We want to make a small companion robot for the home: a wheeled base with a friendly, face-like head, whose camera can look up and down. Owners who are out all day use it to find their pet, watch it, talk to it and get an alert when something moves. They drive it by phone over Wi-Fi and steer by its live 1080p picture.

It runs indoors on hard floors and short carpet, among dust and pet hair, and must turn on the spot. Water is not expected. Children and pets will lean on the head and poke the face.

We make components on our own lines, build our own tooling and buy standard electrical parts. Final assembly must need only simple hand tools. This is a middle-priced product, so cost matters in every piece.

It must accept a microSD card (15 × 11 × 1 mm), changed without tools, and charge from a 5 V, 2 A USB-C adapter. It must also fit our charging dock, which has a guide for a slot 8 mm wide and two contacts 19 mm apart, 12 mm behind the slot's closed end. The battery must be replaceable with a screwdriver.

| Target | Value |
|---|---|
| Yearly volume | 50,000 |
| Width × length × height | at most 125 × 135 × 115 mm |
| Mass | at most 400 g |
| Driving speed | at least 0.2 m/s |
| Slope | 10° |
| Ground clearance | at least 4 mm |
| Clear camera view | 30° up to 5° down |
| Full tilt travel | within 3 s |
| Running time | 3.5 h |
| Mean power in use | 2.5 W |
| Hand leaning on the head | 100 N |
| Finger forcing the face | 30 N |

## Design

### What the loads ask for

I plan on 350 g. A 10° slope then pulls back with 0.35 × 9.81 × sin 10° = 0.60 N. I add a tenth of the weight for carpet drag, which makes 0.94 N.

The hand is the heavy case. With the head's centre 35 mm behind the front axle and 38 mm ahead of the rear one, 100 N puts 26 N on each front wheel and 24 N on each rear wheel.

### Layout: a fixed ball with a moving face

| Choice | Taken | Alternative | Why it loses |
|---|---|---|---|
| Camera movement | Face tilts inside a fixed ball | Whole head tilts | A 100 N hand only 10 mm off the axis gives 1 N m; a small tilt motor gives 0.03 |
| Sideways look | Base turns | Head also pans | Adds a motor for what the wheels already do |
| Drive motors | Reaching into the front wheels | Between the wheels | Needs 2 × 24 for motors, 2 × 3 for terminals and 8 for the dock slot: 62 mm. At the 125 mm width limit there are about 59 between tyres 26 mm wide |
| Rear support | Hard, slippery wheels | Rubber tyres | They would stop it turning, as worked below |
| Cell | Across the floor | Lengthwise | Cell and board end to end need 104 mm; at the length limit there are about 85 behind the motors |

The ball has a radius of 45 mm and its centre is 56 mm above the floor, so the robot is 101 mm high. The hand's load passes through shell, bowl and base cover, and misses the tilt.

### Driving and turning

Each front wheel has an N20 gearmotor, 100:1, rated at 15 mN m with a 50 mN m peak. The slope needs 0.94 × 17.5 / 2 = 8.2 mN m per wheel. At 137 rpm a 17.5 mm wheel runs at 0.25 m/s.

In a turn on the spot the rear wheels slide sideways, 73 mm behind the drive axle. Half the weight, 1.7 N, rests on them. With rubber at a friction of 0.8, each front tyre would have to push 1.7 × 0.8 × 73 / 70 = 1.4 N, but can grip with only 0.7 N. With acetal at about 0.25 the push falls to 0.44 N, or 7.8 mN m.

The motor lies in a half sleeve of the floor pan, under a screwed clamp. The sleeve reaches into the hollow hub, so the tyre's middle is only 0.7 mm beyond the motor's bearing boss. The 26 N lifts the motor's outer end against the clamp, which the base cover's cheek backs 15.5 mm inboard. The motor's inner end, 10 mm further in, then presses on the cradle with 26 × 15.5 / 10 = 40 N.

The rear pins are 3 mm steel. Their load acts 2 mm outside the boss: 24 × 2 / 2.65 = 18 MPa. A hand to one side loads one pin more, but even the full 100 N makes only 75 MPa, and soft steel yields at about 200.

### Tilting the face

The carrier weighs about 73 g. Even with its centre of mass 20 mm off the axis it would need 0.073 × 9.81 × 20 = 14 mN m. A 5 V geared stepper gives 25 mN m at 20°/s. It rides in the carrier, with its flatted shaft clamped in the yoke, so it turns itself and the clamp adds no play. Gear friction holds the face without power.

Travel is 35° up and 10° down. The last degrees down bring the card flap clear of the slot's rim. A peg homes against ribs 2° beyond each end, which saves a sensor.

A 30 N finger at the face's 42 mm radius makes 1.26 N m, far above what the motor holds. The gears are driven back until the peg stops the face, with 1260 / 13.5 = 93 N. The hollow peg sees 93 / 22 = 4 MPa in shear and at most 93 × 2.4 / 20 = 11 MPa in bending; ABS yields at about 40. Whether the gear teeth and the yoke's ribs survive must be tested.

### Power, boards and wires

3.5 h at 2.5 W is 8.75 Wh. One 18650 cell of 2.6 Ah would hold 9.6 Wh. In use I expect 0.8 A, though, and 3.5 h of that takes 2.8 Ah; the 2.6 Ah cell would be empty after about 3.2 h. I therefore take a 3.4 Ah one of the same size, which costs more and takes longer to charge.

The base board carries charger, controller, motor bridge and tail lamps. The camera board rides with the lens, so the image signals cross no joint. Only four harness wires and the speaker pair pass the tilt, through a 6 mm bore in the right pivot, and the harness is tied at both ends of its twist. The 1 W processor has a finned heat sink between vents in the carrier's cup.

### Pieces and how they are made

At 50,000 a year moulding pays for nearly every shape. It also lets bosses, ribs and seats come with the walls.

| Pieces | Material | Process | What it asks of the shape |
|---|---|---|---|
| Floor pan, base cover, front block, bowl | ABS, white | Injection moulding | 2 mm main walls (1.6 in the block), draft; side cores for the pan's axle holes and the block's screw hole |
| Head shell, face, cup | ABS, black | Injection moulding | Side cores for slot, speaker holes, card bay and pivots |
| Yoke, caps, clamps, hubs, strap | ABS | Injection moulding | Open seats, 3° on the arches' shut-offs |
| Rear wheels | Acetal | Injection moulding | Hollow, open inward |
| Tyres, card flap | TPE | Injection moulding | Soft enough to stretch on and push in |
| Tail lenses, lamp covers, light pipe | PC, clear | Injection moulding | Flanges that take the gate |
| Microphone boot | Silicone | Rubber moulding | Stepped bore |
| Window; lens seal and battery pad | PC sheet; foam | Die cutting | Flat outlines |
| Axle pins; dock studs | Steel; brass | Cold heading | Plain shank, knurl, head |
| Three boards | FR4 | Circuit board, reflowed | Parts on both faces |

Motors, cell, speaker, lens, sensor dome, switch and screws are bought. Of the 44 screws, 42 are the same 2 × 6.

### Assembly and service

1. Fit the optics, flap, lamp board and camera board to the face.
2. Put antenna and stepper in the cup, thread the wires through the pivot, and close the carrier.
3. Screw the yoke into the bowl, lay in the carrier and fit both caps.
4. Fit the shell with its speaker, then screw the head to the base cover.
5. Fill the pan: studs and motors from above and wheels from the sides, which is done on the component lines, then board and cell from above.
6. Set the cover on the pan, screw it from below, then slide in the front block and screw it.

For a new cell, one screw frees the front block, which slides out forward, four free the pan and two the strap. Service loops let the halves part by 50 mm while plugged.

### Check against the brief

| Target | Verdict |
|---|---|
| 50,000 a year | Not shown yet: the processes suit it, but mould cavities, cycle times and assembly time have to be worked out |
| Size | Met: 110 × 121 × 101 mm |
| Mass | Met on estimate, 350 g; to be weighed |
| Speed | Met: 0.25 m/s |
| Slope | Met in torque; tyre grip to be tested |
| Turning on the spot | Met in torque; carpet to be tested |
| Clearance | Met: 4.5 mm under the ribs beside the front drums |
| View | Met: 35° up, 7° down; beyond that the chin enters the picture |
| Tilt time | Met: 45 / 20 = 2.3 s |
| Running time, mean power | Running time to be tested: at the 0.8 A expected in use the cell gives at most 3.4 / 0.8 = 4.2 h, but the head shuts down below 3.3 V with charge left in the cell, so it must be tested that 2.8 Ah comes out before that. Mean power is missed, at 0.8 × 3.7 = 3.0 W: is that acceptable to the buyer if the running time is kept? |
| 100 N on the head | Met in the rear pins; the pins' bosses, motors and their mounts, head seat, shell and its 1 mm gap to the face to be tested, also with the hand off centre |
| 30 N on the face | To be tested, for the gears and the ribs that stop the peg |
| Driving over Wi-Fi, video, sound and motion alerts | To be tested; the processor's pin assignment must match the part bought |
| Card, adapter, dock | Met: tool-free flap, reached with the face 10° down; 1.8 A at most from the inlet; slot and studs as given |
| Battery change | Met: seven screws |
| Simple hand tools | Met: screwdriver, glue and soldering iron; hubs, pins and studs need a small hand press, and the cell's protection board a spot welder, so both jobs are done on the component lines: the pan reaches final assembly with its studs, motors and wheels in place, and the cell with its board |
| Dust and hair | To be tested |
| Cost | Not costed; pieces, bought parts, tooling and assembly must be priced before release |

I accept one weak spot: there are no wheel encoders, so the robot can drift and the owner corrects by video. Two others stay open. The walls round the wheels keep dirt off the cell and board but are no seal; if hair or dust gets through in the test, their 0.3 mm gap to the cover must be closed and the wider openings under the face narrowed. The processor's temperature inside the closed ball is still unproven. It must be measured during live video, and the heat sink or vents enlarged if it exceeds the chip's limit.

design.py (build123d, millimetres) builds the pieces and their assembly, and ends with product, the parts list, where each made piece names the folder of its shop programs. Its other words: bodies: what moves as one, the first standing still; joins: how the copies of a body hold; joints: a tree, each at 0 in the pose drawn; rolls: how it runs on the floor; cables: drawn only; order: each copy with the way it comes from, and how far; show: about six seconds of the product at work; along: threaded on before the wire is fixed; yearly: how many are made in a year; spec: the ratings, loads, sizes and flows of such a product; drives: what moves each axis. Part 1 of 2:

FILE: design.py
"""Wheeled companion pet robot: a tilting ball camera on a two-motor base."""
import functools
from math import copysign, cos, radians, sin, sqrt, tan

from build123d import *


# Moulding
WALL = 2  # outer shells
THIN = 1.6  # inner pieces
RIB = 1.2
DRAFT = 1.5  # degrees, outer walls
PIN_DRAFT = 0.6  # degrees, bosses, ribs and cored holes
SHUT_OFF = 3  # degrees, where core and cavity close on each other
GATE_FLAT = 0.5  # room for the gate's vestige on pieces that sit in a bore
SEAM = 0.15  # between neighbouring shells

# Thread-forming screws 2 x 6 and their bosses
SCREW_D, SCREW_L, SCREW_HEAD_D, SCREW_HEAD_H = 2, 6, 3.8, 1.66
EAR_SCREW_D, EAR_SCREW_L, EAR_SCREW_HEAD_D, EAR_SCREW_HEAD_H = 2.9, 6.5, 5.5, 2.41
PILOT_D, PILOT_DEPTH = 1.6, 5.4
CLEAR_D = 2.4
BOSS_D = 4.4
WELL_D, WELL_BORE = 7.4, 4.6  # a tube that sinks a screw
SOCKET_DEPTH = 1  # the well's mouth centres the boss
PEG_D, PEG_PLAY = 2.4, 0.2

# Axes
WHEEL_R = 17.5
AXLE_Z = WHEEL_R
TRACK_X = 35
FRONT_Y, REAR_Y = -35, 38
HEAD_RISE = 38.5  # from the axles to the ball's centre
HEAD_Z = AXLE_Z + HEAD_RISE
TILT_DOWN, TILT_UP, OVERTRAVEL = 10, 35, 2  # past 7 down the chin enters the view, and the card flap comes clear of the rim

# Base cover; heights from the axles
FENDER_R, SHOULDER_R = 24, 3
FLANK_X, CHEEK_X = 53, 17.5
ARCH_R = 13.5
DECK_Z = 18
TAIL_Y = 46
SEAT_Z, SEAT_FRONT_Y = 17, -19  # the plate that carries the head
BASE_SCREWS = [(s * x, y) for x, y in ((45.5, 1.5), (21, 38.8)) for s in (-1, 1)]
BASE_SCREW_Z = 8
BULKHEAD_Z = 11.5  # ribs from the seat's open edge to the flanks, clear of the tyres

# Front block
POD_R, NOTCH_W = 11.5, 8
BRIDGE_Y, BRIDGE_LOW_Z = -41.5, 11
NOTCH_BACK_Y = -29
NOTCH_ROOF = [(NOTCH_BACK_Y, 3.5), (-36, BRIDGE_LOW_Z)]  # slopes away from the swinging face
POD_DRAFT = 2
BLOCK_SCREW = (0, -23.2)
BLOCK_SEAT_Z, BLOCK_LUG_H = -7.5, 5.6

# Floor pan
PAN_Z = -POD_R
FLOOR_Z = PAN_Z + WALL
PAN_EDGE_R = 2.5
FLANGE_R = 13  # the rib beside each drum
SILL_TOP, SILL_FOOT = (FRONT_Y + WHEEL_R + 2.5, 19), (-10.5, 14)  # from and to, along y; 2.2 clear of the stretched tyre
BAY_X = 29  # rear bay
WELL_GAP = 0.3  # between the wheel wells' walls and the cover
RETURN_Y, RETURN_Z = -21.7, 4.5  # the front wells' inner walls, under the face's swing
SLEEVE_GAP = 0.4  # round the motor sleeve in the cover
CLAMP_SCREWS = [(10.5, -25), (16.5, -25)]
WIRE_GAP_X, WIRE_GAP_Z = 8, 3
PIN_D, PIN_HEAD_D, PIN_HEAD_H, PIN_L, PIN_KNURL = 3, 5.6, 1.2, 25, 7  # rear axle pins
PIN_BOSS_D, PIN_BOSS_X = 7.4, 36
PRESS = 0.04  # interference on the diameter, to which the knurl's crests add
STUDS = [(-9.5, -17), (9.5, -17)]  # contacts for a dock, which is a product of its own
STUD_D, STUD_HEAD_D, STUD_HEAD_H, STUD_L, STUD_GRIP = 4, 6.5, 1, 5, 4  # the head lies inside and takes the wire
USB_NOTCH_W = 12.6  # passes the board's tongue with a USB-C receptacle
TAIL_LAMP_X, TAIL_W, TAIL_H, TAIL_FLANGE, TAIL_DRAFT = 11.8, 6, 3.6, 1, 3  # the lens reaches down in front of the lamp

# Wheels; lengths outward from TRACK_X, the middle of the drive tyre
TYRE_W, TYRE_EDGE_R, TYRE_STRETCH = 26, 14.9, 0.4
GROOVES, GROOVE_W, GROOVE_DEPTH = 24, 1.2, 0.7
DISC_R, HUB_FACE = 12.7, 17.3
RIM_R, RIM_BORE_R = 12.1, 10.3
HUB_BOSS_D, HUB_BOSS_END, HUB_RIBS, HUB_RIB_END = 6, 0.8, 6, 3
KEYS, KEY_W, KEY_H = 4, 2.4, 0.5
SHAFT_PLAY, CRUSH_D, CRUSH_L, CRUSH = 0.06, 0.7, 3, 0.1  # ribs at the end of the hub's bore, and how far the shaft flattens them
REAR_CAP, REAR_CAP_EDGE = 19.7, 18.5
REAR_TREAD = [(17, -2), (WHEEL_R, 3), (16.4, 10)]  # radius, length
REAR_SHOULDER, REAR_HUB_D, REAR_PLAY = 14.5, 6.4, 0.25
PIN_SEAT = REAR_CAP - PIN_HEAD_H - 0.3
PIN_X = TRACK_X + PIN_SEAT + REAR_PLAY

# N20 gearmotor
MOTOR_W, MOTOR_H, MOTOR_GEARS, MOTOR_CAN = 12, 10, 9, 15
MOTOR_SHAFT, MOTOR_FLAT, MOTOR_SHAFT_L = 3, 2.5, 10
MOTOR_BOSS, MOTOR_BOSS_H = 4, 0.8
MOTOR_X, MOTOR_PLAY = 33.5, 0.2
MOTOR_TAIL_X = MOTOR_X - MOTOR_GEARS - MOTOR_CAN
TERMINAL_Y, TERMINAL_T, TERMINAL_W, TERMINAL_L = 4, 0.4, 1.8, 3  # one ahead of the axle, one behind it
TERMINAL_X = MOTOR_TAIL_X - TERMINAL_L + 0.6  # where the wires are soldered on
SLEEVE_R = 9.3  # over the sleeve's corners

# 18650 cell with the protection board on its end, its pad and strap
CELL_D, CELL_L, CELL_Y, CELL_Z = 18.6, 65.2, -2.5, 0.3
GUARD_D, GUARD_H, GUARD_T = 17.6, 3.2, 0.8
PACK_L = CELL_L + GUARD_H
SADDLE_X, SADDLE_Z = 14, -3.5
PAD_W, PAD_L, PAD_T, PAD_CORNER, PAD_SQUEEZE = 7, 9, 3, 1, 1.1
STRAP_W, STRAP_REACH = 9, 13.6
STRAP_ROOF_Z = CELL_Z + CELL_D / 2 + PAD_T - PAD_SQUEEZE
STRAP_SCREWS = [(0, CELL_Y - STRAP_REACH), (0, CELL_Y + STRAP_REACH)]

# Boards
BOARD_T, BOARD_HOLE, BOARD_CORNER = 1.2, 2.2, 1
BASE_BOARD_Z = -5
BASE_BOARD_HALF = [(5.5, 14), (5.5, 9.5), (26, 9.5), (26, 33.8), (16, 33.8), (16, 43.3), (5.8, 43.3), (5.8, 45.3)]
BASE_BOARD_SCREWS = [(s * x, y) for x, y in ((23.3, 12.5), (12.8, 36)) for s in (-1, 1)]
SWITCH_AT = (0, 16.6)
SWITCH_L, SWITCH_W, SWITCH_H, SWITCH_TRAVEL = 8.5, 3.7, 3.5, 2
SWITCH_LEVER, SWITCH_PITCH, SWITCH_HOLE = (2, 1.5, 3), 2.5, 0.9

# Head; heights from the ball's centre
HEAD_R = 45
SLOT_W, SLOT_THROAT = 31, 27.6
SLOT_LAND = 0.5  # under the bevel, so that it leaves no knife edge
SLOT_LOW, SLOT_HIGH = 8, 51  # latitudes of the centres of its round ends
CHIN_ANGLE = 24.8  # about the slot's lower centre
GRILLE_Y, GRILLE_Z, GRILLE_PITCH, GRILLE_RINGS, GRILLE_HOLE = -2, 12.5, 2.5, 4, 1.2
BOWL_Z = SEAT_Z - HEAD_RISE
BOWL_FLOOR_Z = BOWL_Z + WALL
SWING_X, SWING_Y = 22.5, -6.5  # opening for the face's lower edge
SHELL_SCREWS, SHELL_SCREW_Z = [(-27.5, -23), (27.5, -23), (0, 34.5)], 12
HEAD_SCREWS = [(-26, -15.3), (26, -15.3), (-12, 32)]
HEAD_PEGS = [(-15, 5), (15, 5)]
CABLE_HOLE, CABLE_HOLE_D = (-31, 14.2), 8  # passes the harness's plug
RIM_RIBS, RIM_RIB_R, RIM_RIB_H = (-25, 5, 35, 65, 115, 140, 205), 40.8, 2

# Speaker
SPEAKER_D, SPEAKER_H, SPEAKER_RIM, SPEAKER_RIM_H = 28, 5, 2, 0.6
SPEAKER_TRAY, SPEAKER_FLOOR, SPEAKER_CUP, SPEAKER_VENT = 2.6, 22, 13.5, 2.2
SPEAKER_LATITUDE, SPEAKER_SEAT = 20, 41.3
SPEAKER_TAGS, SPEAKER_SOCKET, SPEAKER_SOCKET_Y = (5, 3.6, 0.6), (4.4, 3.2, 4.2), 8.9

# Yoke
SHAFT_POST_X, TRUNNION_POST_X = 32.5, -26.5
CAP_REACH, CAP_W = 9, 5.6
CLAMP_GAP = 0.2  # under the shaft cap, which its screws draw down on the flats
CAP_SCREWS = [(x, y) for x in (SHAFT_POST_X, TRUNNION_POST_X) for y in (-CAP_REACH, CAP_REACH)]
YOKE_BAR, YOKE_W, YOKE_T, WEB_T = (20, 24.5), 6.4, 1.8, 2.4
YOKE_SCREWS = [(SHAFT_POST_X, 0), (TRUNNION_POST_X, 0), (10, YOKE_BAR[1])]
YOKE_PEGS = [(-8, YOKE_BAR[1]), YOKE_BAR]
TRUNNION_D, TRUNNION_BORE, TRUNNION_END, COLLAR_D, PIVOT_PLAY = 10, 6, 30, 13, 0.25
STOP_R, STOP_D, STOP_END, STOP_RIB = 13.5, 6, 23.4, 2.4

# Carrier: x across, y up and z forward, from the ball's centre
FACE_R = 42
CARRIER_X = 21
SPLIT_ANGLE, SPLIT_OFFSET = 17, 17.5  # the plane between face and cup
LID_R = 41.5
CUP_OUTLINE = [(-17.6, 28), (-17, -6), (-4, -23), (15, -23), (26, -11), (26.7, 28)]  # y, z
VENT_YS, VENTS, VENT_PITCH, VENT_SIZE = (-10.5, 19.5), 7, 4.6, (2.8, 7)  # below and above, for the camera board's heat
CUP_SCREWS = [(s * x, y) for x, y in ((10, -21.5), (14.5, 30)) for s in (-1, 1)]
EYE_Y = 14.3
LENS_HOLE_D = 9.6
WINDOW_D, WINDOW_T, WINDOW_Z, LEDGE_BORE = LENS_HOLE_D - 0.2, 1, 40.5, 7.6  # the ledge shows as a ring behind the window
FOCUS_ROOM = 0.9  # between the window and the lens
SEAL_D, SEAL_BORE, SEAL_T, SEAL_SEAT_Z = 11.8, 6.8, 2, 39.8
DOME_D, DOME_Z, DOME_MOUTH_D = 8.8, 36.8, 10.4
DOME_WALL, DOME_FLANGE_D, DOME_FLANGE_T, DOME_SEAT_Z = 0.6, 10.6, 1.2, 34.4
LAMPS, LAMP_D, LAMP_MOUTH_D, LAMP_Z = [(-10, EYE_Y), (10, EYE_Y)], 5.6, 7.4, 36.3
LAMP_FLANGE_D, LAMP_SEAT_Z, FLANGE_T = 6.8, 35.3, 1
MIC_AT, STATUS_AT = (-11.3, 5.7), (11.3, 5.7)
PINHOLE_D, PIPE_D, PIPE_TIP_Z = 1.4, 2.8, 39.6
PORT_PAD_D, PORT_PAD_Z, PIPE_FLANGE_D, PIPE_FOOT_Z = 5.6, 36.8, 4.4, 34.2
MIC_D, MIC_H, BOOT_BORE, BOOT_SQUEEZE = 4, 1.5, 3.6, 0.6
FLAP_W, FLAP_FROM, FLAP_TO, FLAP_CORNER, FLAP_T, FLAP_SINK = 22, 13.5, 26.2, 2.5, 1.2, 1
SCOOP_AT, SCOOP_SIZE, HINGE_XS, HINGE_SIZE, FLAP_RELIEF = (-3.8, 19), (11.4, 5), (7.4, 9.7), (1, 7), 0.5
CARD_AT, CARD_SLOT = (-1.4, 19.8), (11.6, 1.6)  # passes a microSD card, 11 x 1
CARD_Y, CARD_WALL = 34.4, 0.9  # the latched card ends flush with the floor of a dish for the fingertip
DISH_W, DISH_FROM, DISH_CORNER, DISH_SLOPE = 12.4, 15.6, 3, 10
FLAP_PEGS, FLAP_PEG_D, FLAP_PEG_SQUEEZE = [(-9.2, 23.4), (9.2, 15.5)], 2.1, 0.3  # they hold the flap shut
RESET_AT, RESET_D = (8.8, 20), 1.4  # a pin presses the button through it
TETHER_AT, TETHER_STEM, TETHER_PAD_Y, TETHER_FREE = (8.5, 23.4), (2.4, 1.6), 30, 3
TETHER_HEAD_W, TETHER_LAND, TETHER_HEAD_L = 4.2, 1.6, 4  # square at the back, and pointed for fitting
LAMP_BOARD_Z, LAMP_BOARD_T, LAMP_BOARD_R, LAMP_BOARD_X, LAMP_BOARD_LOW = 33, 1.6, 21.5, 17.5, -7.5
LAMP_BOARD_SCREWS = [(s * x, y) for x, y in ((11.5, -3.5), (6.4, 8.7)) for s in (-1, 1)]  # the upper pair bears a finger on the dome
CAMERA_BOARD_Z = 19
CAMERA_BOARD_HALF = [(18, -15), (18, 26.5), (11.5, 26.5), (11.5, 31.4), (9.5, 33.4)]
LEAD_NOTCH_AT, LEAD_NOTCH = (16.5, -6), (3.4, 4.6)  # in its edge, for the lamp board's lead
CAMERA_BOARD_SCREWS = [(x, y) for x in (-15, 15) for y in (-12, 23)]
ANTENNA_SIZE, ANTENNA_AT = (24, 9, 0.2), (-6, 4.5)
PROCESSOR_AT, PROCESSOR_SIZE = (0, 12), (10, 10, 0.9)
SINK_AT, SINK_SIZE, SINK_BASE, SINK_FINS, SINK_FIN_T = (-1.2, 12), 14, 1.5, 6, 0.8  # clear of the tilt motor

# M12 x 0.5 board lens and its holder
LENS_THREAD, LENS_HEAD_D, LENS_NOSE_D = 12, 14, 6.4
LENS_L, LENS_HEAD_L, LENS_NOSE_L = 14.3, 3.5, 1.2
LENS_Z = WINDOW_Z - FOCUS_ROOM - LENS_NOSE_L
HOLDER_W, HOLDER_BASE_H, HOLDER_H, HOLDER_EAR_H = 14.6, 3.5, 10.5, 5.6
HOLDER_SCREWS = [(-10, 0), (10, 0)]

# 24BYJ48 geared stepper
STEPPER_CAN, STEPPER_H, STEPPER_OFFSET = 24, 19, 7
STEPPER_PITCH, STEPPER_EAR_W, STEPPER_EAR_T, STEPPER_HOLE = 31, 7, 0.8, 3.2
STEPPER_BOSS, STEPPER_BOSS_H = 9, 1.5
STEPPER_SHAFT, STEPPER_SHAFT_L, STEPPER_FLATS, STEPPER_FLATS_L = 5, 10, 3, 6
STEPPER_BOX_W, STEPPER_BOX_OUT = 12, 16
STEPPER_X, STEPPER_TURN = 25.5, 30  # the can lies this far behind the upright
EAR_BOSS_D, EAR_PILOT_D = 5.6, 2.3
STEPPER_EARS = [(s * STEPPER_PITCH / 2, -STEPPER_OFFSET) for s in (-1, 1)]

# Head harness, and the posts that it is tied to at both ends of its twist
WIRE_D, TIE_POST_D, TIE_W, TIE_T, TIE_HEAD = 0.8, 3, 2.5, 1, (4.4, 3.6, 3.6)
BOWL_TIE, CUP_TIE = (-33.8, 7.6, -10.5), (-13.5, -3.4, -8.5)
TIE_REACH = (TIE_POST_D + WIRE_D) / 2 + 0.1

# Plugs on the boards
PLUG_H, DOCK_PLUG_H, CELL_PLUG_H = 5.5, 8, 9.8  # from the board to where the wires leave
MOTOR_PLUGS, CELL_PLUG, DOCK_PLUG, HEAD_PLUG = [(7.2, 16.8), (-7.2, 16.8)], (15.35, 13.8), (-6.8, 35.2), (22.8, 18.9)
LINK_PLUG, SPEAKER_PLUG, STEPPER_PLUG, AERIAL_PLUG = (-11, -6), (-13.5, 6), (-2, 22.5), (11, -5.8)
LAMP_PLUG, LAMP_LEAD_PLUG, LEAD_D, LEAD_PITCH = (0, 14.5), (15.2, 1.7), 0.6, 1  # on the lamp board, and behind the camera board

UP = Align.CENTER, Align.CENTER, Align.MIN
DOWN = Align.CENTER, Align.CENTER, Align.MAX
FAR = 200
SPLIT = Plane.XY.rotated((-SPLIT_ANGLE, 0, 0)).offset(SPLIT_OFFSET)
STEPPER_FACE = Plane((STEPPER_X, 0, 0), (0, sin(radians(STEPPER_TURN)), cos(radians(STEPPER_TURN))), (1, 0, 0))
SPEAKER_FACE = Plane((0, 0, 0), (0, -1, 0), (-cos(radians(SPEAKER_LATITUDE)), 0, sin(radians(SPEAKER_LATITUDE)))).offset(SPEAKER_SEAT)


# Shared features

def lean(height, angle=DRAFT):
    return abs(height) * tan(radians(angle))


def post(d, start, end, draft=PIN_DRAFT):
    """A boss or core pin along z: d across at start, and wider by its draft toward end."""
    plane = Plane((0, 0, start), z_dir=(0, 0, end - start))
    if not draft:
        return Solid.make_cylinder(d / 2, abs(end - start), plane)
    return Solid.make_cone(d / 2, d / 2 + lean(end - start, draft), abs(end - start), plane)


def span(x=(-FAR, FAR), y=(-FAR, FAR), z=(-FAR, FAR)):
    """All that lies between these limits."""
    return Solid.make_box(x[1] - x[0], y[1] - y[0], z[1] - z[0], Plane((x[0], y[0], z[0])))


def ball(radius, height=0, pole=(0, 0, 1), seam=(0, 1, 0)):
    return Solid.make_sphere(radius, Plane((0, 0, height), seam, pole))


def fin(x, y, start, end, draft=PIN_DRAFT):
    """A rib or block along z, x by y at start, and thinner by its draft toward end."""
    with BuildPart() as block:
        with BuildSketch(Plane.XY.offset(start)):
            with Locations((sum(x) / 2, sum(y) / 2)):
                Rectangle(abs(x[1] - x[0]), abs(y[1] - y[0]))
        extrude(amount=abs(end - start), dir=(0, 0, end - start), taper=draft)
    return block.part


def pilot(mouth, end):
    """A screw's pilot: as deep as the screw needs, or on to end, where that cores the boss out."""
    depth = max(abs(end - mouth), PILOT_DEPTH)
    return post(PILOT_D + lean(PILOT_DEPTH, PIN_DRAFT), mouth, mouth + (depth if end > mouth else -depth), -PIN_DRAFT)


def well_bore(seat, floor):
    """The hollow of a screw well: room for the head, the screw's hole, and a socket for the boss."""
    with BuildPart() as bore:
        add(post(WELL_BORE, seat - WALL, floor - 1))
        add(post(CLEAR_D, seat - WALL, seat, 0))
        add(post(BOSS_D + PEG_PLAY, seat, seat + SOCKET_DEPTH, 10))
    return bore.part


def tie_post(at, root):
    x, y, z = at
    return Pos(x, y) * post(TIE_POST_D, z + TIE_W, root)


def both_sides(half):
    """A closed outline from the points of its +x half."""
    return [*half, *[(-x, y) for x, y in reversed(half)]]


# Base

@functools.cache
def fenders(inset=0):
    """Two capsules, cut flat at the flank and at the cheek."""
    radius, flank, cheek = FENDER_R - inset, FLANK_X - inset, CHEEK_X + inset
    with BuildSketch(Plane.XZ.offset(-FRONT_Y)) as section:
        with Locations(Location((TRACK_X, 0), -90)):
            Circle(radius)
        Polygon((cheek, 0), (flank, 0), (flank - lean(FENDER_R + 1), FENDER_R + 1), (cheek + lean(FENDER_R + 1), FENDER_R + 1), align=None, mode=Mode.INTERSECT)
        fillet(section.vertices().filter_by_position(Axis.Y, 1, FAR).sort_by(Axis.X)[-1], SHOULDER_R - inset)
    with BuildPart() as body:
        extrude(section.sketch, REAR_Y - FRONT_Y, dir=(0, 1, 0))
        revolve(section.sketch, Axis((0, FRONT_Y, 0), (1, 0, 0)), 90)
        revolve(section.sketch.moved(Pos(0, REAR_Y - FRONT_Y, 0)), Axis((0, REAR_Y, 0), (-1, 0, 0)), 90)
        mirror(about=Plane.YZ)
    return body.part


@functools.cache
def cover_body(inset=0):
    """The fenders and the deck between them; with an inset, the room inside."""
    front = FRONT_Y if inset else NOTCH_BACK_Y
    with BuildPart() as body:
        with BuildSketch(Plane.YZ) as side:
            Polygon((front, 0), (TAIL_Y - inset, 0), (TAIL_Y - inset - lean(DECK_Z - inset), DECK_Z - inset), (front + lean(DECK_Z, 3), DECK_Z - inset), align=None)
            fillet(side.vertices().group_by(Axis.Y)[-1].sort_by(Axis.X)[-1], SHOULDER_R - inset)
        extrude(amount=CHEEK_X + 2 * WALL, both=True)
        add(fenders(inset))
    return body.part


@functools.cache
def head_seat():
    """The hollow that the bowl sits in; it is open in front, where the face swings through."""
    with BuildPart() as seat:
        add(ball(HEAD_R + SEAM, HEAD_RISE))
        add(span(y=(SEAT_FRONT_Y, FAR), z=(-FAR, SEAT_Z)), mode=Mode.SUBTRACT)
        add(span((-SWING_X, SWING_X), (SEAT_FRONT_Y - 1, SWING_Y), (SEAT_Z - 2 * WALL, SEAT_Z + 1)))
    return seat.part


def arches():
    """Round the wheel discs in the flanks, and round the motor sleeves in the cheeks, which back the clamps under a load."""
    with BuildPart() as cut:
        with BuildSketch(Plane.YZ.offset(FLANK_X - 2 * WALL)):
            with Locations((FRONT_Y, 0), (REAR_Y, 0)):
                Circle(ARCH_R)
        extrude(amount=4 * WALL)
        with BuildSketch(Plane.YZ.offset(CHEEK_X - 1)):
            with Locations((FRONT_Y, 0)):
                Circle(SLEEVE_R + SLEEVE_GAP)
                Rectangle(FAR, MOTOR_H + 2 * (THIN + SEAM), mode=Mode.INTERSECT)
        extrude(amount=2 * WALL)
        mirror(about=Plane.YZ)
    return cut.part


@functools.cache
def make_base_cover():
    with BuildPart() as dish:
        add(ball(HEAD_R + SEAM + WALL, HEAD_RISE))
        add(span(y=(SEAT_FRONT_Y, FAR), z=(SEAT_Z - WALL, HEAD_RISE)) + span(z=(WHEEL_R + 1, HEAD_RISE)), mode=Mode.INTERSECT)  # only a lip over the tyres
        with Locations(*BASE_SCREWS):
            add(post(BOSS_D, BASE_SCREW_Z, FENDER_R))
        for s in (-1, 1):
            add(fin((s * (SWING_X + 0.5), s * FLANK_X), (SEAT_FRONT_Y - 0.2, SEAT_FRONT_Y + RIB), FENDER_R, BULKHEAD_Z))
        add(cover_body(WALL / 2), mode=Mode.INTERSECT)
    with BuildPart() as cover:
        add(cover_body())
        add(cover_body(WALL), mode=Mode.SUBTRACT)
        add(dish.part)
        add(head_seat(), mode=Mode.SUBTRACT)
        add(arches(), mode=Mode.SUBTRACT)
        for x, y in BASE_SCREWS:
            with Locations((x, y)):  # cored up to the wall
                add(pilot(BASE_SCREW_Z, sqrt((FENDER_R - WALL) ** 2 - (abs(x) - TRACK_X) ** 2) + 0.4), mode=Mode.SUBTRACT)
        for places, d in ((HEAD_SCREWS, CLEAR_D), (YOKE_SCREWS, WELL_BORE), (HEAD_PEGS, PEG_D + PEG_PLAY), ([CABLE_HOLE], CABLE_HOLE_D)):
            with Locations(*places):
                add(post(d, SEAT_Z - WALL, SEAT_Z, 0), mode=Mode.SUBTRACT)
    return cover.part


def notch_body(grown=0):
    """The dock's guide slot between the drums."""
    (back, knee), (front, roof) = NOTCH_ROOF
    with BuildPart() as notch:
        with BuildSketch(Plane.YZ) as side:
            Polygon((-60, -20), (back, -20), (back, knee), (front, roof - lean(front - BRIDGE_Y, 1)), (BRIDGE_Y, roof), (-60, roof + 1), align=None)
            if grown:
                offset(amount=grown, kind=Kind.INTERSECTION)
        extrude(amount=NOTCH_W, both=True)
        half = NOTCH_W / 2 + grown
        with BuildSketch():
            Polygon(*both_sides([(half + lean(FRONT_Y + 70, PIN_DRAFT), -70), (half - lean(FRONT_Y + 20, PIN_DRAFT), -20)]), align=None)
        extrude(amount=30, both=True, mode=Mode.INTERSECT)
    return notch.part


def block_outline(inset, back):
    """Side view of a drum with the bridge over it."""
    top, low = DECK_Z - inset, BRIDGE_LOW_Z + inset
    with BuildSketch(Plane.YZ) as side:
        with Locations((FRONT_Y, 0)):
            Circle(POD_R - inset)
        Polygon((FRONT_Y - 0.5, inset - POD_R + 0.05), (back, inset - POD_R - lean(back - FRONT_Y, 1)), (back, top + lean(back - BRIDGE_Y, 1)), (BRIDGE_Y + inset, top),
                (BRIDGE_Y + inset, low), (FRONT_Y - 0.5, low - lean(FRONT_Y - BRIDGE_Y, 1)), align=None)
    return side.sketch


def block_plan():
    """The drums' ends, which slide between the cheeks."""
    half = CHEEK_X - SEAM
    with BuildPart() as plan:
        with BuildSketch():
            Polygon(*both_sides([(half - lean(NOTCH_BACK_Y + 50, POD_DRAFT), -50), (half, NOTCH_BACK_Y - SEAM)]), align=None)
        extrude(amount=30, both=True)
    return plan.part


@functools.cache
def make_front_block():
    x, y = BLOCK_SCREW
    with BuildPart() as envelope:
        add(block_plan())
        add(span(y=(BRIDGE_Y - 1, FRONT_Y), z=(DECK_Z - 3 * THIN, DECK_Z + 1), x=(-TRACK_X, TRACK_X)))
        add(fenders(-SEAM), mode=Mode.SUBTRACT)
    with BuildPart() as spine:
        extrude(block_outline(THIN / 2, NOTCH_BACK_Y + THIN), NOTCH_W, both=True)
        add(notch_body(THIN), mode=Mode.INTERSECT)
    with BuildPart() as block:
        extrude(block_outline(0, NOTCH_BACK_Y - SEAM), CHEEK_X + 2 * WALL, both=True)
        extrude(block_outline(THIN, NOTCH_BACK_Y + WALL), CHEEK_X + 3 * WALL, both=True, mode=Mode.SUBTRACT)
        add(envelope.part, mode=Mode.INTERSECT)
        add(head_seat() & span(z=(SEAT_Z - WALL, FAR)), mode=Mode.SUBTRACT)
        add(spine.part)
        add(notch_body(), mode=Mode.SUBTRACT)
        with BuildSketch(Plane.XZ.offset(-NOTCH_BACK_Y - THIN / 2)):  # lug for the screw
            with Locations((x, BLOCK_SEAT_Z)):
                Rectangle(BOSS_D, BLOCK_LUG_H, align=(Align.CENTER, Align.MIN))
        extrude(amount=y + BOSS_D / 2 - NOTCH_BACK_Y - THIN / 2, dir=(0, 1, 0), taper=PIN_DRAFT)
        with Locations(BLOCK_SCREW):
            add(post(PILOT_D, BLOCK_SEAT_Z, BLOCK_SEAT_Z + BLOCK_LUG_H, 0), mode=Mode.SUBTRACT)
    return block.part


def tub(half, top, foot, inset):
    """One bay of the pan: half wide, and along y from and to at the rim and at the foot."""
    depth, shift = -PAN_Z - inset, [inset * sqrt(1 + ((a - b) / PAN_Z) ** 2) for a, b in zip(top, foot)]
    low = [a + (b - a) * depth / -PAN_Z for a, b in zip(top, foot)]
    with BuildPart() as bay:
        for z, x, (y0, y1) in ((0, half - inset, top), (-depth, half - inset - lean(depth), low)):
            with BuildSketch(Plane.XY.offset(z)):
                Polygon(*both_sides([(x, y0 + shift[0]), (x, y1 - shift[1])]), align=None)
        loft(ruled=True)
        fillet(bay.edges().group_by(Axis.Z)[0].filter_by(Axis.Y), PAN_EDGE_R - inset)
    return bay.part


@functools.cache
def pan_body(inset=0):
    """Motor channel, cell bay and board bay; with an inset, the room inside."""
    slope = lean(PAN_Z)
    with BuildPart() as body:
        add(tub(CHEEK_X + WALL, (NOTCH_BACK_Y, 0), (NOTCH_BACK_Y + slope, -slope), inset))
        add(tub(FLANK_X, SILL_TOP, SILL_FOOT, inset))
        add(tub(BAY_X, (0, TAIL_Y), (slope, TAIL_Y - slope), inset))
    return body.part


def motor_pocket():
    """The upper half of the room for the +x motor, with ways for its shaft and its wires."""
    play = MOTOR_PLAY / 2 + lean(MOTOR_H / 2, 1)
    with BuildPart() as pocket:
        add(fin((MOTOR_TAIL_X - play, MOTOR_X + play), (FRONT_Y - MOTOR_W / 2 - play, FRONT_Y + MOTOR_W / 2 + play), 0, MOTOR_H / 2, 1))
        add(fin((NOTCH_W / 2, MOTOR_TAIL_X + 1), (FRONT_Y - MOTOR_W / 2, FRONT_Y + MOTOR_W / 2), 0, WIRE_GAP_Z, 3))
        with Locations(Plane.YZ.offset(MOTOR_X - 1)):
            with Locations((FRONT_Y, 0)):
                Cylinder(MOTOR_BOSS / 2 + MOTOR_PLAY / 2, 2 * WALL, align=UP)
    return pocket.part


def motor_sleeve():
    """The upper half of the sleeve round the +x motor; it reaches into the hub."""
    side = MOTOR_W / 2 + MOTOR_PLAY + THIN
    with BuildPart() as sleeve:
        add(fin((MOTOR_TAIL_X - THIN, MOTOR_X + THIN), (FRONT_Y - side, FRONT_Y + side), 0, MOTOR_H / 2 + THIN, 1))
        fillet(sleeve.edges().group_by(Axis.Z)[-1].filter_by(Axis.X), 1.5 * THIN)
    return sleeve.part


def make_left_motor_clamp():
    (x0, y), (x1, _) = CLAMP_SCREWS
    with BuildPart() as clamp:
        add(motor_sleeve())
        with BuildSketch() as lug:
            with Locations(((x0 + x1) / 2, y - 0.6)):
                Rectangle(x1 - x0 + CAP_W - 0.6, CAP_W + 1.2)
            fillet(lug.vertices().group_by(Axis.Y)[-1], WALL)
        extrude(amount=WALL)
        add(motor_pocket(), mode=Mode.SUBTRACT)
        with Locations(*CLAMP_SCREWS):
            add(post(CLEAR_D, 0, WALL, 0), mode=Mode.SUBTRACT)
    return clamp.part


def make_right_motor_clamp():
    with BuildPart() as clamp:
        add(mirror(make_left_motor_clamp(), Plane.YZ, mode=Mode.PRIVATE))
    return clamp.part


def pan_fittings():
    """What each side of the pan carries outside its walls: cradle, drum rib and axle boss."""
    with BuildPart() as fittings:
        add(fin((CHEEK_X, CHEEK_X + WALL), (FRONT_Y - 2 * FLANGE_R, 0), 0, -FLANGE_R - 1, DRAFT))
        with BuildSketch(Plane.YZ):
            with Locations((FRONT_Y, 0)):
                Circle(FLANGE_R)
        extrude(amount=TRACK_X, mode=Mode.INTERSECT)
        add(motor_sleeve().mirror(Plane.XY))
        with BuildSketch(Plane.YZ.offset(BAY_X - WALL)):
            with Locations((REAR_Y, 0)):
                Circle(PIN_BOSS_D / 2)
        extrude(amount=PIN_BOSS_X - BAY_X + WALL)
        with BuildPart() as gusset:
            add(fin((BAY_X - 1, PIN_BOSS_X - 0.5), (REAR_Y - THIN / 2, REAR_Y + THIN / 2), -PIN_D, PAN_Z + PAN_EDGE_R))
            chamfer(gusset.edges().group_by(Axis.Z)[0].sort_by(Axis.X)[-1], PIN_BOSS_D / 2)
        mirror(about=Plane.YZ)
    return fittings.part


def well_walls():
    """They stand on the pan's rim, reach to the cover, and part the four wheels from the cell and the board."""
    front, rear = SILL_TOP
    with BuildPart() as walls:
        with BuildSketch():
            with Locations((CHEEK_X, front)):
                Rectangle(FLANK_X - CHEEK_X, WALL, align=Align.MIN)
            Polygon((FLANK_X, rear - WALL), (FLANK_X, rear), (BAY_X, rear), (BAY_X, TAIL_Y), (CHEEK_X, TAIL_Y), (CHEEK_X, TAIL_Y - WALL),
                    (BAY_X - WALL, TAIL_Y - WALL), (BAY_X - WALL, rear - WALL), align=None)
        extrude(amount=FENDER_R, taper=PIN_DRAFT)
        add(fin((CHEEK_X, CHEEK_X + WALL), (RETURN_Y, front + WALL / 2), 0, RETURN_Z))
        add(cover_body(WALL + WELL_GAP), mode=Mode.INTERSECT)
        add(ball(HEAD_R + SEAM + WALL + WELL_GAP, HEAD_RISE) & span(z=(SEAT_Z - WALL - WELL_GAP, FAR)), mode=Mode.SUBTRACT)
        with Locations(HEAD_SCREWS[1]):  # room for that screw's head
            add(post(WELL_D - WALL, SEAT_Z - WALL - SCREW_HEAD_H - WELL_GAP, SEAT_Z, SHUT_OFF), mode=Mode.SUBTRACT)
        mirror(about=Plane.YZ)
    return walls.part


def axle_holes():
    """Blind: the pin stops on the floor, which sets the wheel's side play."""
    with BuildPart() as holes:
        with BuildSketch(Plane.YZ.offset(PIN_X - PIN_L)):
            with Locations((REAR_Y, 0)):
                Circle((PIN_D - PRESS) / 2)
        extrude(amount=PIN_BOSS_X)
        with Locations(Plane.YZ.offset(PIN_BOSS_X - 0.4)):
            with Locations((REAR_Y, 0)):
                add(post(PIN_D - PRESS, 0, 0.4, 45))
        mirror(about=Plane.YZ)
    return holes.part


def pan_notches():
    """Open to the rim: for the front block, the motor wires, the charging socket and the tail lenses."""
    front, rear = (NOTCH_BACK_Y - 1, NOTCH_BACK_Y + WALL + 0.4), (TAIL_Y - WALL - 1, TAIL_Y + 1)
    spine = NOTCH_W / 2 + THIN + 2 * SEAM
    with BuildPart() as cut:
        add(fin((-spine - 0.6, spine + 0.6), (front[0], front[1] + 0.4), 0, PAN_Z, 3))
        add(fin((-WIRE_GAP_X + 0.3, WIRE_GAP_X - 0.3), front, 0, BASE_BOARD_Z, 3))
        add(fin((-USB_NOTCH_W / 2, USB_NOTCH_W / 2), rear, 0, BASE_BOARD_Z - 0.3, 3))
        for x in (-TAIL_LAMP_X, TAIL_LAMP_X):
            add(fin((x - TAIL_W / 2 - 0.1, x + TAIL_W / 2 + 0.1), rear, 0, -TAIL_H, TAIL_DRAFT))
    return cut.part


@functools.cache
def make_floor_pan():
    root, end = FLOOR_Z - WALL / 2, PACK_L / 2 + 0.3
    clamp_screws = [(s * x, y) for x, y in CLAMP_SCREWS for s in (-1, 1)]
    pocket = motor_pocket().mirror(Plane.XY)
    with BuildPart() as saddles:
        for s in (-1, 1):
            add(fin((s * SADDLE_X - 0.7, s * SADDLE_X + 0.7), (CELL_Y - CELL_D / 2 - 1, CELL_Y + CELL_D / 2 + 1), root, SADDLE_Z))
        with BuildSketch(Plane.YZ):
            with Locations((CELL_Y, CELL_Z)):
                Circle(CELL_D / 2)
        extrude(amount=PACK_L / 2, both=True, mode=Mode.SUBTRACT)
        for s in (-1, 1):  # end stops, each with a buttress
            add(fin((s * end, s * (end + 1.4)), (CELL_Y - 4, CELL_Y + 4), root, SADDLE_Z))
            add(fin((s * (end + 1), s * (end + 6)), (CELL_Y - 0.7, CELL_Y + 0.7), root, SADDLE_Z))
    with BuildPart() as pan:
        add(pan_body())
        add(pan_body(WALL), mode=Mode.SUBTRACT)
        add(pan_fittings())
        add(well_walls())
        add(saddles.part)
        for x, _ in BASE_SCREWS[2:]:  # ribs that tie the axle bosses to the rear wells
            add(fin((x, copysign(BAY_X - WALL / 2, x)), (REAR_Y - THIN / 2, REAR_Y + THIN / 2), root, 0))
        with BuildSketch():  # bosses for the motor clamps, tied to the front wall
            with Locations(*[(x, y - 0.7) for x, y in clamp_screws]):
                SlotCenterToCenter(1.4, BOSS_D, rotation=90)
        extrude(amount=root, taper=-PIN_DRAFT)
        for places, d, top in ((BASE_SCREWS, WELL_D, BASE_SCREW_Z + SOCKET_DEPTH), (BASE_BOARD_SCREWS, BOSS_D, BASE_BOARD_Z), (STRAP_SCREWS, BOSS_D, SADDLE_Z),
                               (STUDS, 2 * STUD_D, PAN_Z + STUD_GRIP), ([BLOCK_SCREW], WELL_D, BLOCK_SEAT_Z)):
            with Locations(*places):
                add(post(d, top, root))
        add([pocket, pocket.mirror(Plane.YZ), pan_notches(), axle_holes()], mode=Mode.SUBTRACT)
        with Locations(*BASE_SCREWS):
            add(well_bore(BASE_SCREW_Z, PAN_Z), mode=Mode.SUBTRACT)
        with Locations(BLOCK_SCREW):
            add([post(WELL_BORE, BLOCK_SEAT_Z - WALL, PAN_Z, 3), post(CLEAR_D, BLOCK_SEAT_Z, PAN_Z, 0)], mode=Mode.SUBTRACT)
        for places, top in ((clamp_screws, 0), (BASE_BOARD_SCREWS, BASE_BOARD_Z), (STRAP_SCREWS, SADDLE_Z)):
            with Locations(*places):
                add(pilot(top, FLOOR_Z), mode=Mode.SUBTRACT)
        with Locations(*STUDS):
            add([post(STUD_D - PRESS, PAN_Z, PAN_Z + STUD_GRIP, 0), post(STUD_D - PRESS, PAN_Z + STUD_GRIP - 0.4, PAN_Z + STUD_GRIP, 45)], mode=Mode.SUBTRACT)
        with BuildSketch(Plane.XY.offset(PAN_Z)):  # for the switch's lever
            with Locations(SWITCH_AT):
                RectangleRounded(SWITCH_LEVER[0] + SWITCH_TRAVEL + 3, SWITCH_LEVER[1] + 2, 1)
        extrude(amount=WALL, mode=Mode.SUBTRACT)
    return pan.part


def strap_outline(grown):
    """End view of the room under the cell strap, or of the strap's outside."""
    side, roof, corner = CELL_D / 2 + 0.2 + grown, STRAP_ROOF_Z + grown, 4.5 + 0.6 * grown
    with BuildSketch(Plane.YZ) as end:
        with Locations((CELL_Y, 0)):
            Polygon(*both_sides([(side + lean(roof - corner - SADDLE_Z), SADDLE_Z), (side, roof - corner), (side - corner, roof)]), align=None)
    return end.sketch


def strap_width():
    return fin((-STRAP_W / 2, STRAP_W / 2), (-TRACK_X, TRACK_X), SADDLE_Z, SEAT_Z, SHUT_OFF)


def make_cell_strap():
    reach = STRAP_REACH + CAP_W / 2
    with BuildPart() as strap:
        extrude(strap_outline(THIN), STRAP_W, both=True)
        add(span(y=(CELL_Y - reach, CELL_Y + reach), z=(SADDLE_Z, SADDLE_Z + THIN)))
        add(strap_width(), mode=Mode.INTERSECT)
        extrude(strap_outline(0), STRAP_W, both=True, mode=Mode.SUBTRACT)
        with Locations(*STRAP_SCREWS):
            add(post(CLEAR_D, SADDLE_Z, SADDLE_Z + THIN, 0), mode=Mode.SUBTRACT)
    return strap.part


def make_cell_pad():
    with BuildPart() as pad:
        with BuildSketch():
            RectangleRounded(PAD_W, PAD_L, PAD_CORNER)
        extrude(amount=PAD_T)
    return pad.part


def make_tail_lens():
    height = TAIL_H - 0.1
    with BuildPart() as lens:
        with BuildSketch(Plane.XY.offset(height)):
            Rectangle(TAIL_W, WALL + 2 * TAIL_FLANGE)
        extrude(amount=height, dir=(0, 0, -1), taper=TAIL_DRAFT)
        with BuildSketch(Plane.XY.offset(height)):
            with GridLocations(0, WALL + 2 * SEAM + TAIL_FLANGE, 1, 2):
                RectangleRounded(TAIL_W + 2 * TAIL_FLANGE, TAIL_FLANGE, 0.3)
        extrude(amount=height, dir=(0, 0, -1), taper=PIN_DRAFT)
    return lens.part


def headed_pin(d, length, head_d, head_h):
    """The head stands on z = 0, and the shank points down."""
    with BuildPart() as pin:
        Cylinder(d / 2, length, align=DOWN)
        Cylinder(head_d / 2, head_h, align=UP)
        chamfer(pin.edges().group_by(Axis.Z)[0], 0.3)
        fillet(pin.edges().group_by(Axis.Z)[-1], 0.4)
    return pin.part


def make_axle_pin():
    return headed_pin(PIN_D, PIN_L, PIN_HEAD_D, PIN_HEAD_H)


def make_dock_stud():
    return headed_pin(STUD_D, STUD_L, STUD_HEAD_D, STUD_HEAD_H)


# Wheels: z points outward

def hub_rim(less=0):
    """The tyre's seat with its keys."""
    half = TYRE_W / 2
    with BuildPart() as rim:
        add(post(2 * (RIM_R - less), half, -half, -PIN_DRAFT))
        with PolarLocations(0, KEYS, 45):
            add(fin((RIM_R - 1, RIM_R + KEY_H), (-KEY_W / 2, KEY_W / 2), half, -half))
    return rim.part


def make_drive_hub():
    half, roof, tip = TYRE_W / 2, HUB_FACE - WALL, MOTOR_X + MOTOR_SHAFT_L - TRACK_X
    with BuildPart() as hub:
        add(post(2 * DISC_R, half, HUB_FACE, -DRAFT))
        fillet(hub.edges().group_by(Axis.Z)[-1], 1.5)
        add(hub_rim())
        add(post(2 * RIM_BORE_R, roof, -half), mode=Mode.SUBTRACT)
        add(post(HUB_BOSS_D, HUB_BOSS_END, roof))
        with PolarLocations(0, HUB_RIBS):
            add(fin((HUB_BOSS_D / 2 - 0.5, RIM_BORE_R + 0.5), (-RIB / 2, RIB / 2), roof, HUB_RIB_END))
        with BuildSketch(Plane.XY.offset(HUB_BOSS_END)):  # for the motor's 3 mm D shaft
            Circle((MOTOR_SHAFT + SHAFT_PLAY) / 2)
            with Locations((0, MOTOR_FLAT - MOTOR_SHAFT / 2)):
                Rectangle(MOTOR_SHAFT, MOTOR_SHAFT, align=(Align.CENTER, Align.MIN), mode=Mode.SUBTRACT)
        extrude(amount=tip - HUB_BOSS_END, mode=Mode.SUBTRACT)
        with BuildSketch(Plane.XY.offset(tip)):
            with PolarLocations((MOTOR_SHAFT + CRUSH_D) / 2 - CRUSH, 3, 180, 180, endpoint=True):
                Circle(CRUSH_D / 2)
        extrude(amount=-CRUSH_L)
        add([post(PILOT_D, roof - 1, tip, 1.5), post(MOTOR_SHAFT - 1.2, HUB_BOSS_END + 0.9, HUB_BOSS_END, 45)], mode=Mode.SUBTRACT)
    return hub.part


def make_tyre():
    half = TYRE_W / 2
    with BuildPart() as tyre:
        with BuildSketch(Plane.XZ):
            with BuildLine():
                ThreePointArc((TYRE_EDGE_R, -half), (WHEEL_R, 0), (TYRE_EDGE_R, half))
                Polyline((TYRE_EDGE_R, half), (0, half), (0, -half), (TYRE_EDGE_R, -half))
            make_face()
        revolve(axis=Axis.Z)
        add(hub_rim(TYRE_STRETCH), mode=Mode.SUBTRACT)
        groove = [fin((WHEEL_R - GROOVE_DEPTH - lean(half, 1), WHEEL_R + 1), (-GROOVE_W / 2 - lean(half, 1), GROOVE_W / 2 + lean(half, 1)), z, 0, 1) for z in (-half, half)]
        with PolarLocations(0, GROOVES, 180 / GROOVES):
            add(groove, mode=Mode.SUBTRACT)
    return tyre.part


def make_rear_wheel():
    (edge_r, edge), _, (side_r, side) = REAR_TREAD
    hub_end = PIN_BOSS_X - TRACK_X + REAR_PLAY
    bore, recess = (PIN_D + PEG_PLAY) / 2, PIN_HEAD_D / 2 + 0.3
    with BuildPart() as wheel:
        with BuildSketch(Plane.XZ):
            with BuildLine():
                ThreePointArc(*REAR_TREAD)
                Polyline((side_r, side), (DISC_R, REAR_SHOULDER), (DISC_R - 0.2, REAR_CAP_EDGE))
                SagittaArc((DISC_R - 0.2, REAR_CAP_EDGE), (recess + 0.1, REAR_CAP), -0.35)
                Polyline((recess + 0.1, REAR_CAP), (recess, PIN_SEAT), (bore, PIN_SEAT), (bore + lean(PIN_SEAT - hub_end, PIN_DRAFT), hub_end), (REAR_HUB_D / 2, hub_end),
                         (REAR_HUB_D / 2 + 0.3, PIN_SEAT - THIN), (DISC_R - WALL - 0.2, PIN_SEAT - THIN), (DISC_R - WALL, REAR_SHOULDER - 0.8),
                         (side_r - WALL + 0.2, side - 0.8), (edge_r - THIN, edge), (edge_r, edge))
            make_face()
        revolve(axis=Axis.Z)
    return wheel.part


# Head

def ray(latitude):
    """From the ball's centre, forward and up."""
    return Vector(0, -cos(radians(latitude)), sin(radians(latitude)))


def chin_cone(angle=CHIN_ANGLE, reach=HEAD_R + 1):
    return Solid.make_cone(0, lean(reach, angle), reach, Plane((0, 0, 0), (0, 0, 1), ray(SLOT_LOW)))


@functools.cache
def slot_body():
    """The bevelled slot for the face: its section swung about the tilt axis, with round ends."""
    outer, inner = [(w / 2, sqrt(r * r - w * w / 4)) for w, r in ((SLOT_W, HEAD_R), (SLOT_THROAT, HEAD_R - WALL + SLOT_LAND))]
    bevel = (outer[0] - inner[0]) / (outer[1] - inner[1])
    edge = [(inner[0] - lean(WALL, SLOT_LOW + DRAFT), inner[1] - WALL), inner, (inner[0] + bevel * (HEAD_R + 1 - inner[1]), HEAD_R + 1)]
    planes = [Plane((0, 0, 0), (1, 0, 0), ray(latitude - 90)) for latitude in (SLOT_LOW, SLOT_HIGH)]
    with BuildPart() as slot:
        with BuildSketch(planes[0]):
            Polygon(*both_sides(edge), align=None)
        revolve(axis=-Axis.X, revolution_arc=SLOT_HIGH - SLOT_LOW)
        for plane, way in zip(planes, (-1, 1)):
            with BuildSketch(plane):
                Polygon((0, edge[0][1]), *edge, (0, edge[-1][1]), align=None)
            revolve(axis=Axis((0, 0, 0), plane.y_dir * way), revolution_arc=180)
    return slot.part


def speaker_pocket():
    """A flat seat in the wall, run out toward the rim so that it draws."""
    with BuildPart() as pocket:
        with BuildSketch(SPEAKER_FACE) as seat:
            Circle(SPEAKER_D / 2 + SEAM)
        extrude(amount=-WALL)
        add(Solid.extrude(seat.sketch.face(), Vector(-lean(SPEAKER_D, 1), 0, -SPEAKER_D)))
    return pocket.part


def grille_pins():
    with BuildPart() as pins:
        with BuildSketch(Plane.YZ.offset(-HEAD_R - 1)):
            with Locations((GRILLE_Y, GRILLE_Z)):
                Circle(GRILLE_HOLE / 2)
                for ring in range(1, GRILLE_RINGS + 1):
                    with PolarLocations(ring * GRILLE_PITCH, 6 * ring, 90):
                        Circle(GRILLE_HOLE / 2)
        extrude(amount=HEAD_R / 3)
    return pins.part


@functools.cache
def make_head_shell():
    with BuildPart() as bosses:
        with Locations(*SHELL_SCREWS):
            add(post(BOSS_D, SHELL_SCREW_Z, HEAD_R))
        add(ball(HEAD_R - WALL / 2), mode=Mode.INTERSECT)
    with BuildPart() as shell:
        add(ball(HEAD_R))
        add(ball(HEAD_R - WALL), mode=Mode.SUBTRACT)
        add(span(z=(-FAR, 0)).cut(chin_cone()), mode=Mode.SUBTRACT)
        add(slot_body(), mode=Mode.SUBTRACT)
        add(speaker_pocket(), mode=Mode.SUBTRACT)
        add(grille_pins(), mode=Mode.SUBTRACT)
        add(bosses.part)
        for x, y in SHELL_SCREWS:
            with Locations((x, y)):
                add(pilot(SHELL_SCREW_Z, sqrt((HEAD_R - WALL) ** 2 - x * x - y * y) - 1.5), mode=Mode.SUBTRACT)
    return shell.part


def bowl_body(inset=0):
    with BuildPart() as body:
        add(ball(HEAD_R - inset))
        add(span(z=(BOWL_Z + inset, 0)), mode=Mode.INTERSECT)
    return body.part


def swing_opening():
    with BuildPart() as opening:
        add(ball(HEAD_R - WALL))
        add(span((-SWING_X, SWING_X), (-FAR, SWING_Y), (BOWL_Z, BOWL_FLOOR_Z + 1)), mode=Mode.INTERSECT)
    return opening.part

@functools.cache
def make_head_bowl():
    root = BOWL_Z + WALL / 2
    with BuildPart() as inside:
        for turn in RIM_RIBS:  # they centre the shell
            add(fin((RIM_RIB_R, HEAD_R), (-RIB / 2 - 0.1, RIB / 2 + 0.1), BOWL_FLOOR_Z + 2, RIM_RIB_H).rotate(Axis.Z, turn))
        with Locations(*SHELL_SCREWS):
            add(post(WELL_D, SHELL_SCREW_Z + SOCKET_DEPTH, root))
        add(bowl_body(WALL / 2).fuse(ball(HEAD_R - WALL - SEAM) & span(z=(0, FAR))), mode=Mode.INTERSECT)
    with BuildPart() as bowl:
        add(bowl_body())
        add(bowl_body(WALL), mode=Mode.SUBTRACT)
        add(chin_cone(CHIN_ANGLE + SEAM), mode=Mode.SUBTRACT)
        add(swing_opening(), mode=Mode.SUBTRACT)
        add(inside.part)
        with Locations(*HEAD_SCREWS):
            add(post(BOSS_D, BOWL_Z + PILOT_DEPTH + 1, root))
            add(pilot(BOWL_Z, BOWL_FLOOR_Z), mode=Mode.SUBTRACT)
        add(tie_post(BOWL_TIE, root))
        with Locations(*YOKE_PEGS):
            add(post(PEG_D - 0.2, BOWL_FLOOR_Z + YOKE_T, BOWL_FLOOR_Z, 3))
        with Locations(*HEAD_PEGS):
            add(post(PEG_D - 0.2, BOWL_Z - YOKE_T, BOWL_Z, 3))
        with Locations(*SHELL_SCREWS):
            add(well_bore(SHELL_SCREW_Z, BOWL_Z), mode=Mode.SUBTRACT)
        for places, d in ((YOKE_SCREWS, CLEAR_D), ([CABLE_HOLE], CABLE_HOLE_D)):
            with Locations(*places):
                add(post(d, BOWL_Z, BOWL_FLOOR_Z, 0), mode=Mode.SUBTRACT)
    return bowl.part


def trunnion_seat():
    with BuildSketch(Plane.YZ) as seat:
        Circle((TRUNNION_D + PIVOT_PLAY) / 2)
    return seat.sketch


def shaft_seat():
    """For the stepper's 5 mm shaft, 3 across its flats: one lies on the yoke, and the cap presses on the other."""
    with BuildSketch(Plane.YZ) as seat:
        Circle((STEPPER_SHAFT + SHAFT_PLAY) / 2)
        Rectangle(STEPPER_SHAFT + 1, STEPPER_FLATS, mode=Mode.INTERSECT)
    return seat.sketch


def make_yoke():
    plate = BOWL_FLOOR_Z + YOKE_T
    bar_x, bar_y = YOKE_BAR
    path = [(SHAFT_POST_X, -CAP_REACH), (SHAFT_POST_X, CAP_REACH), (bar_x, bar_y), (-bar_x, bar_y), (TRUNNION_POST_X, CAP_REACH), (TRUNNION_POST_X, -CAP_REACH)]
    stop_y = STOP_R * sin(radians((TILT_UP + TILT_DOWN) / 2 + OVERTRAVEL)) + STOP_D / 2
    with BuildPart() as yoke:
        with BuildSketch(Plane.XY.offset(BOWL_FLOOR_Z)):
            with BuildLine():
                FilletPolyline(*path, radius=YOKE_W)
                offset(amount=YOKE_W / 2)
            make_face()
        extrude(amount=YOKE_T)
        for x, seat, top in ((SHAFT_POST_X, shaft_seat(), -CLAMP_GAP), (TRUNNION_POST_X, trunnion_seat(), 0)):
            add(fin((x - WEB_T / 2 - 0.2, x + WEB_T / 2 + 0.2), (-CAP_REACH, CAP_REACH), BOWL_FLOOR_Z, top))
            with Locations((x, -CAP_REACH), (x, CAP_REACH)):
                add(post(BOSS_D, top, BOWL_FLOOR_Z))
            extrude(seat.moved(Pos(x, 0, 0)), CAP_W, both=True, mode=Mode.SUBTRACT)
        for s in (-1, 1):  # end stops of the tilt
            add(fin((TRUNNION_POST_X, -CARRIER_X - 0.6), (s * (stop_y - 0.1), s * (stop_y + STOP_RIB)), BOWL_FLOOR_Z, STOP_D / 2 + 1 - STOP_R))
        with Locations(*CAP_SCREWS):  # cored out from below
            add([pilot(0, -PILOT_DEPTH), post(SCREW_D, -PILOT_DEPTH, BOWL_FLOOR_Z, 1)], mode=Mode.SUBTRACT)
        with Locations(*YOKE_SCREWS):
            add(post(BOSS_D, BOWL_FLOOR_Z + PILOT_DEPTH + 1, BOWL_FLOOR_Z))
            add(pilot(BOWL_FLOOR_Z, plate), mode=Mode.SUBTRACT)
        with Locations(*YOKE_PEGS):
            add(post(PEG_D + PEG_PLAY, BOWL_FLOOR_Z, plate, 0), mode=Mode.SUBTRACT)
    return yoke.part


def cap_width():
    return fin((-CAP_W / 2, CAP_W / 2), (-2 * CAP_REACH, 2 * CAP_REACH), 0, TRUNNION_D, SHUT_OFF)


def pivot_cap(seat, d):
    with BuildPart() as cap:
        with BuildSketch(Plane.YZ):
            Circle(d / 2 + THIN)
        extrude(amount=CAP_W, both=True)
        add(cap_width(), mode=Mode.INTERSECT)
        with BuildSketch():
            SlotCenterToCenter(2 * CAP_REACH, CAP_W, rotation=90)
        extrude(amount=WALL, taper=SHUT_OFF)
        extrude(seat, CAP_W, both=True, mode=Mode.SUBTRACT)
        with GridLocations(0, 2 * CAP_REACH, 1, 2):
            add(post(CLEAR_D, 0, WALL, 0), mode=Mode.SUBTRACT)
    return cap.part


def make_trunnion_cap():
    return pivot_cap(trunnion_seat(), TRUNNION_D + PIVOT_PLAY)


def make_shaft_cap():
    return pivot_cap(shaft_seat(), STEPPER_SHAFT)


# Carrier

def face_ball(radius):
    return ball(radius, pole=(1, 0, 0), seam=(0, 0, -1))


def ahead_of_split(offset=0):
    return SPLIT.location * span(z=(offset, FAR))


def split_z(y):
    return (SPLIT_OFFSET - y * sin(radians(SPLIT_ANGLE))) / cos(radians(SPLIT_ANGLE))


def cup_seat_z(y):
    """Where a boss of the face bears on the cup."""
    return split_z(y) + 1


def face_body(inset=0):
    half = CARRIER_X - inset * THIN / WALL
    with BuildPart() as body:
        add(face_ball(FACE_R - inset))
        add(fin((-half, half), (-HEAD_R, HEAD_R), split_z(FACE_R), HEAD_R, 1), mode=Mode.INTERSECT)
        add(ahead_of_split(), mode=Mode.INTERSECT)
    return body.part


def from_above(outline, radius):
    """The prism over an outline in x and z, from the ball of that radius outward."""
    with BuildPart() as prism:
        extrude(outline, HEAD_R + 5, dir=(0, 1, 0))
        add(face_ball(radius), mode=Mode.SUBTRACT)
    return prism.part


def flap_outline(gap=0):
    with BuildSketch(Plane.XZ) as outline:
        with Locations((0, (FLAP_FROM + FLAP_TO) / 2)):
            RectangleRounded(FLAP_W + 2 * gap, FLAP_TO - FLAP_FROM + 2 * gap, FLAP_CORNER + gap)
    return outline.sketch


def card_bay():
    """The flap's recess, with the dish and slot for the card, the reset hole, and the holes for the flap's pegs and tether."""
    with BuildSketch(Plane.XZ) as holes:
        with Locations(RESET_AT):
            Circle(RESET_D / 2)
        with Locations(*FLAP_PEGS):
            Circle((FLAP_PEG_D - FLAP_PEG_SQUEEZE) / 2)
    with BuildPart() as bay:
        add(from_above(flap_outline(2 * SEAM), FACE_R - FLAP_SINK))
        add(from_above(holes.sketch, FACE_R - WALL))
        with BuildSketch(Plane.XZ.offset(-CARD_Y)) as dish:
            with Locations((CARD_AT[0], DISH_FROM)):
                Rectangle(DISH_W, FLAP_TO - FLAP_CORNER - DISH_FROM, align=(Align.CENTER, Align.MIN))
            fillet(dish.vertices().group_by(Axis.Y)[0], DISH_CORNER)
        extrude(amount=FACE_R - CARD_Y, dir=(0, 1, 0), taper=-DISH_SLOPE)
        for at, size, y in ((CARD_AT, CARD_SLOT, CARD_Y - CARD_WALL), (TETHER_AT, [side + PEG_PLAY for side in TETHER_STEM], TETHER_PAD_Y)):
            with BuildSketch(Plane.XZ.offset(SEAM - y)):
                with Locations(at):
                    Rectangle(*size)
            extrude(amount=FACE_R - y, dir=(0, 1, 0))
    return bay.part


def bay_backing():
    """Inside the face: the wall of the dish, and the flat pad that the tether's head bears on."""
    (x, _), (tether_x, tether_z) = CARD_AT, TETHER_AT
    dish, pad = DISH_W / 2 + THIN, TETHER_HEAD_W / 2 + 0.5
    with BuildPart() as backing:
        add(fin((x - dish, x + dish), (CARD_Y - CARD_WALL - 0.1, HEAD_R), FLAP_TO, DISH_FROM - THIN))
        add(fin((tether_x - pad, tether_x + pad), (TETHER_PAD_Y - 0.1, HEAD_R), FLAP_TO + 1, tether_z - TETHER_STEM[1] / 2 - RIB))
    return backing.part


def stepped_hole(*steps):
    """A round hole from (diameter, z) steps, front to back."""
    with BuildPart() as hole:
        with BuildSketch(Plane.XZ):
            Polygon((0, steps[0][1]), *[(d / 2, z) for d, z in steps], (0, steps[-1][1]), align=None)
        revolve(axis=Axis.Z)
    return hole.part
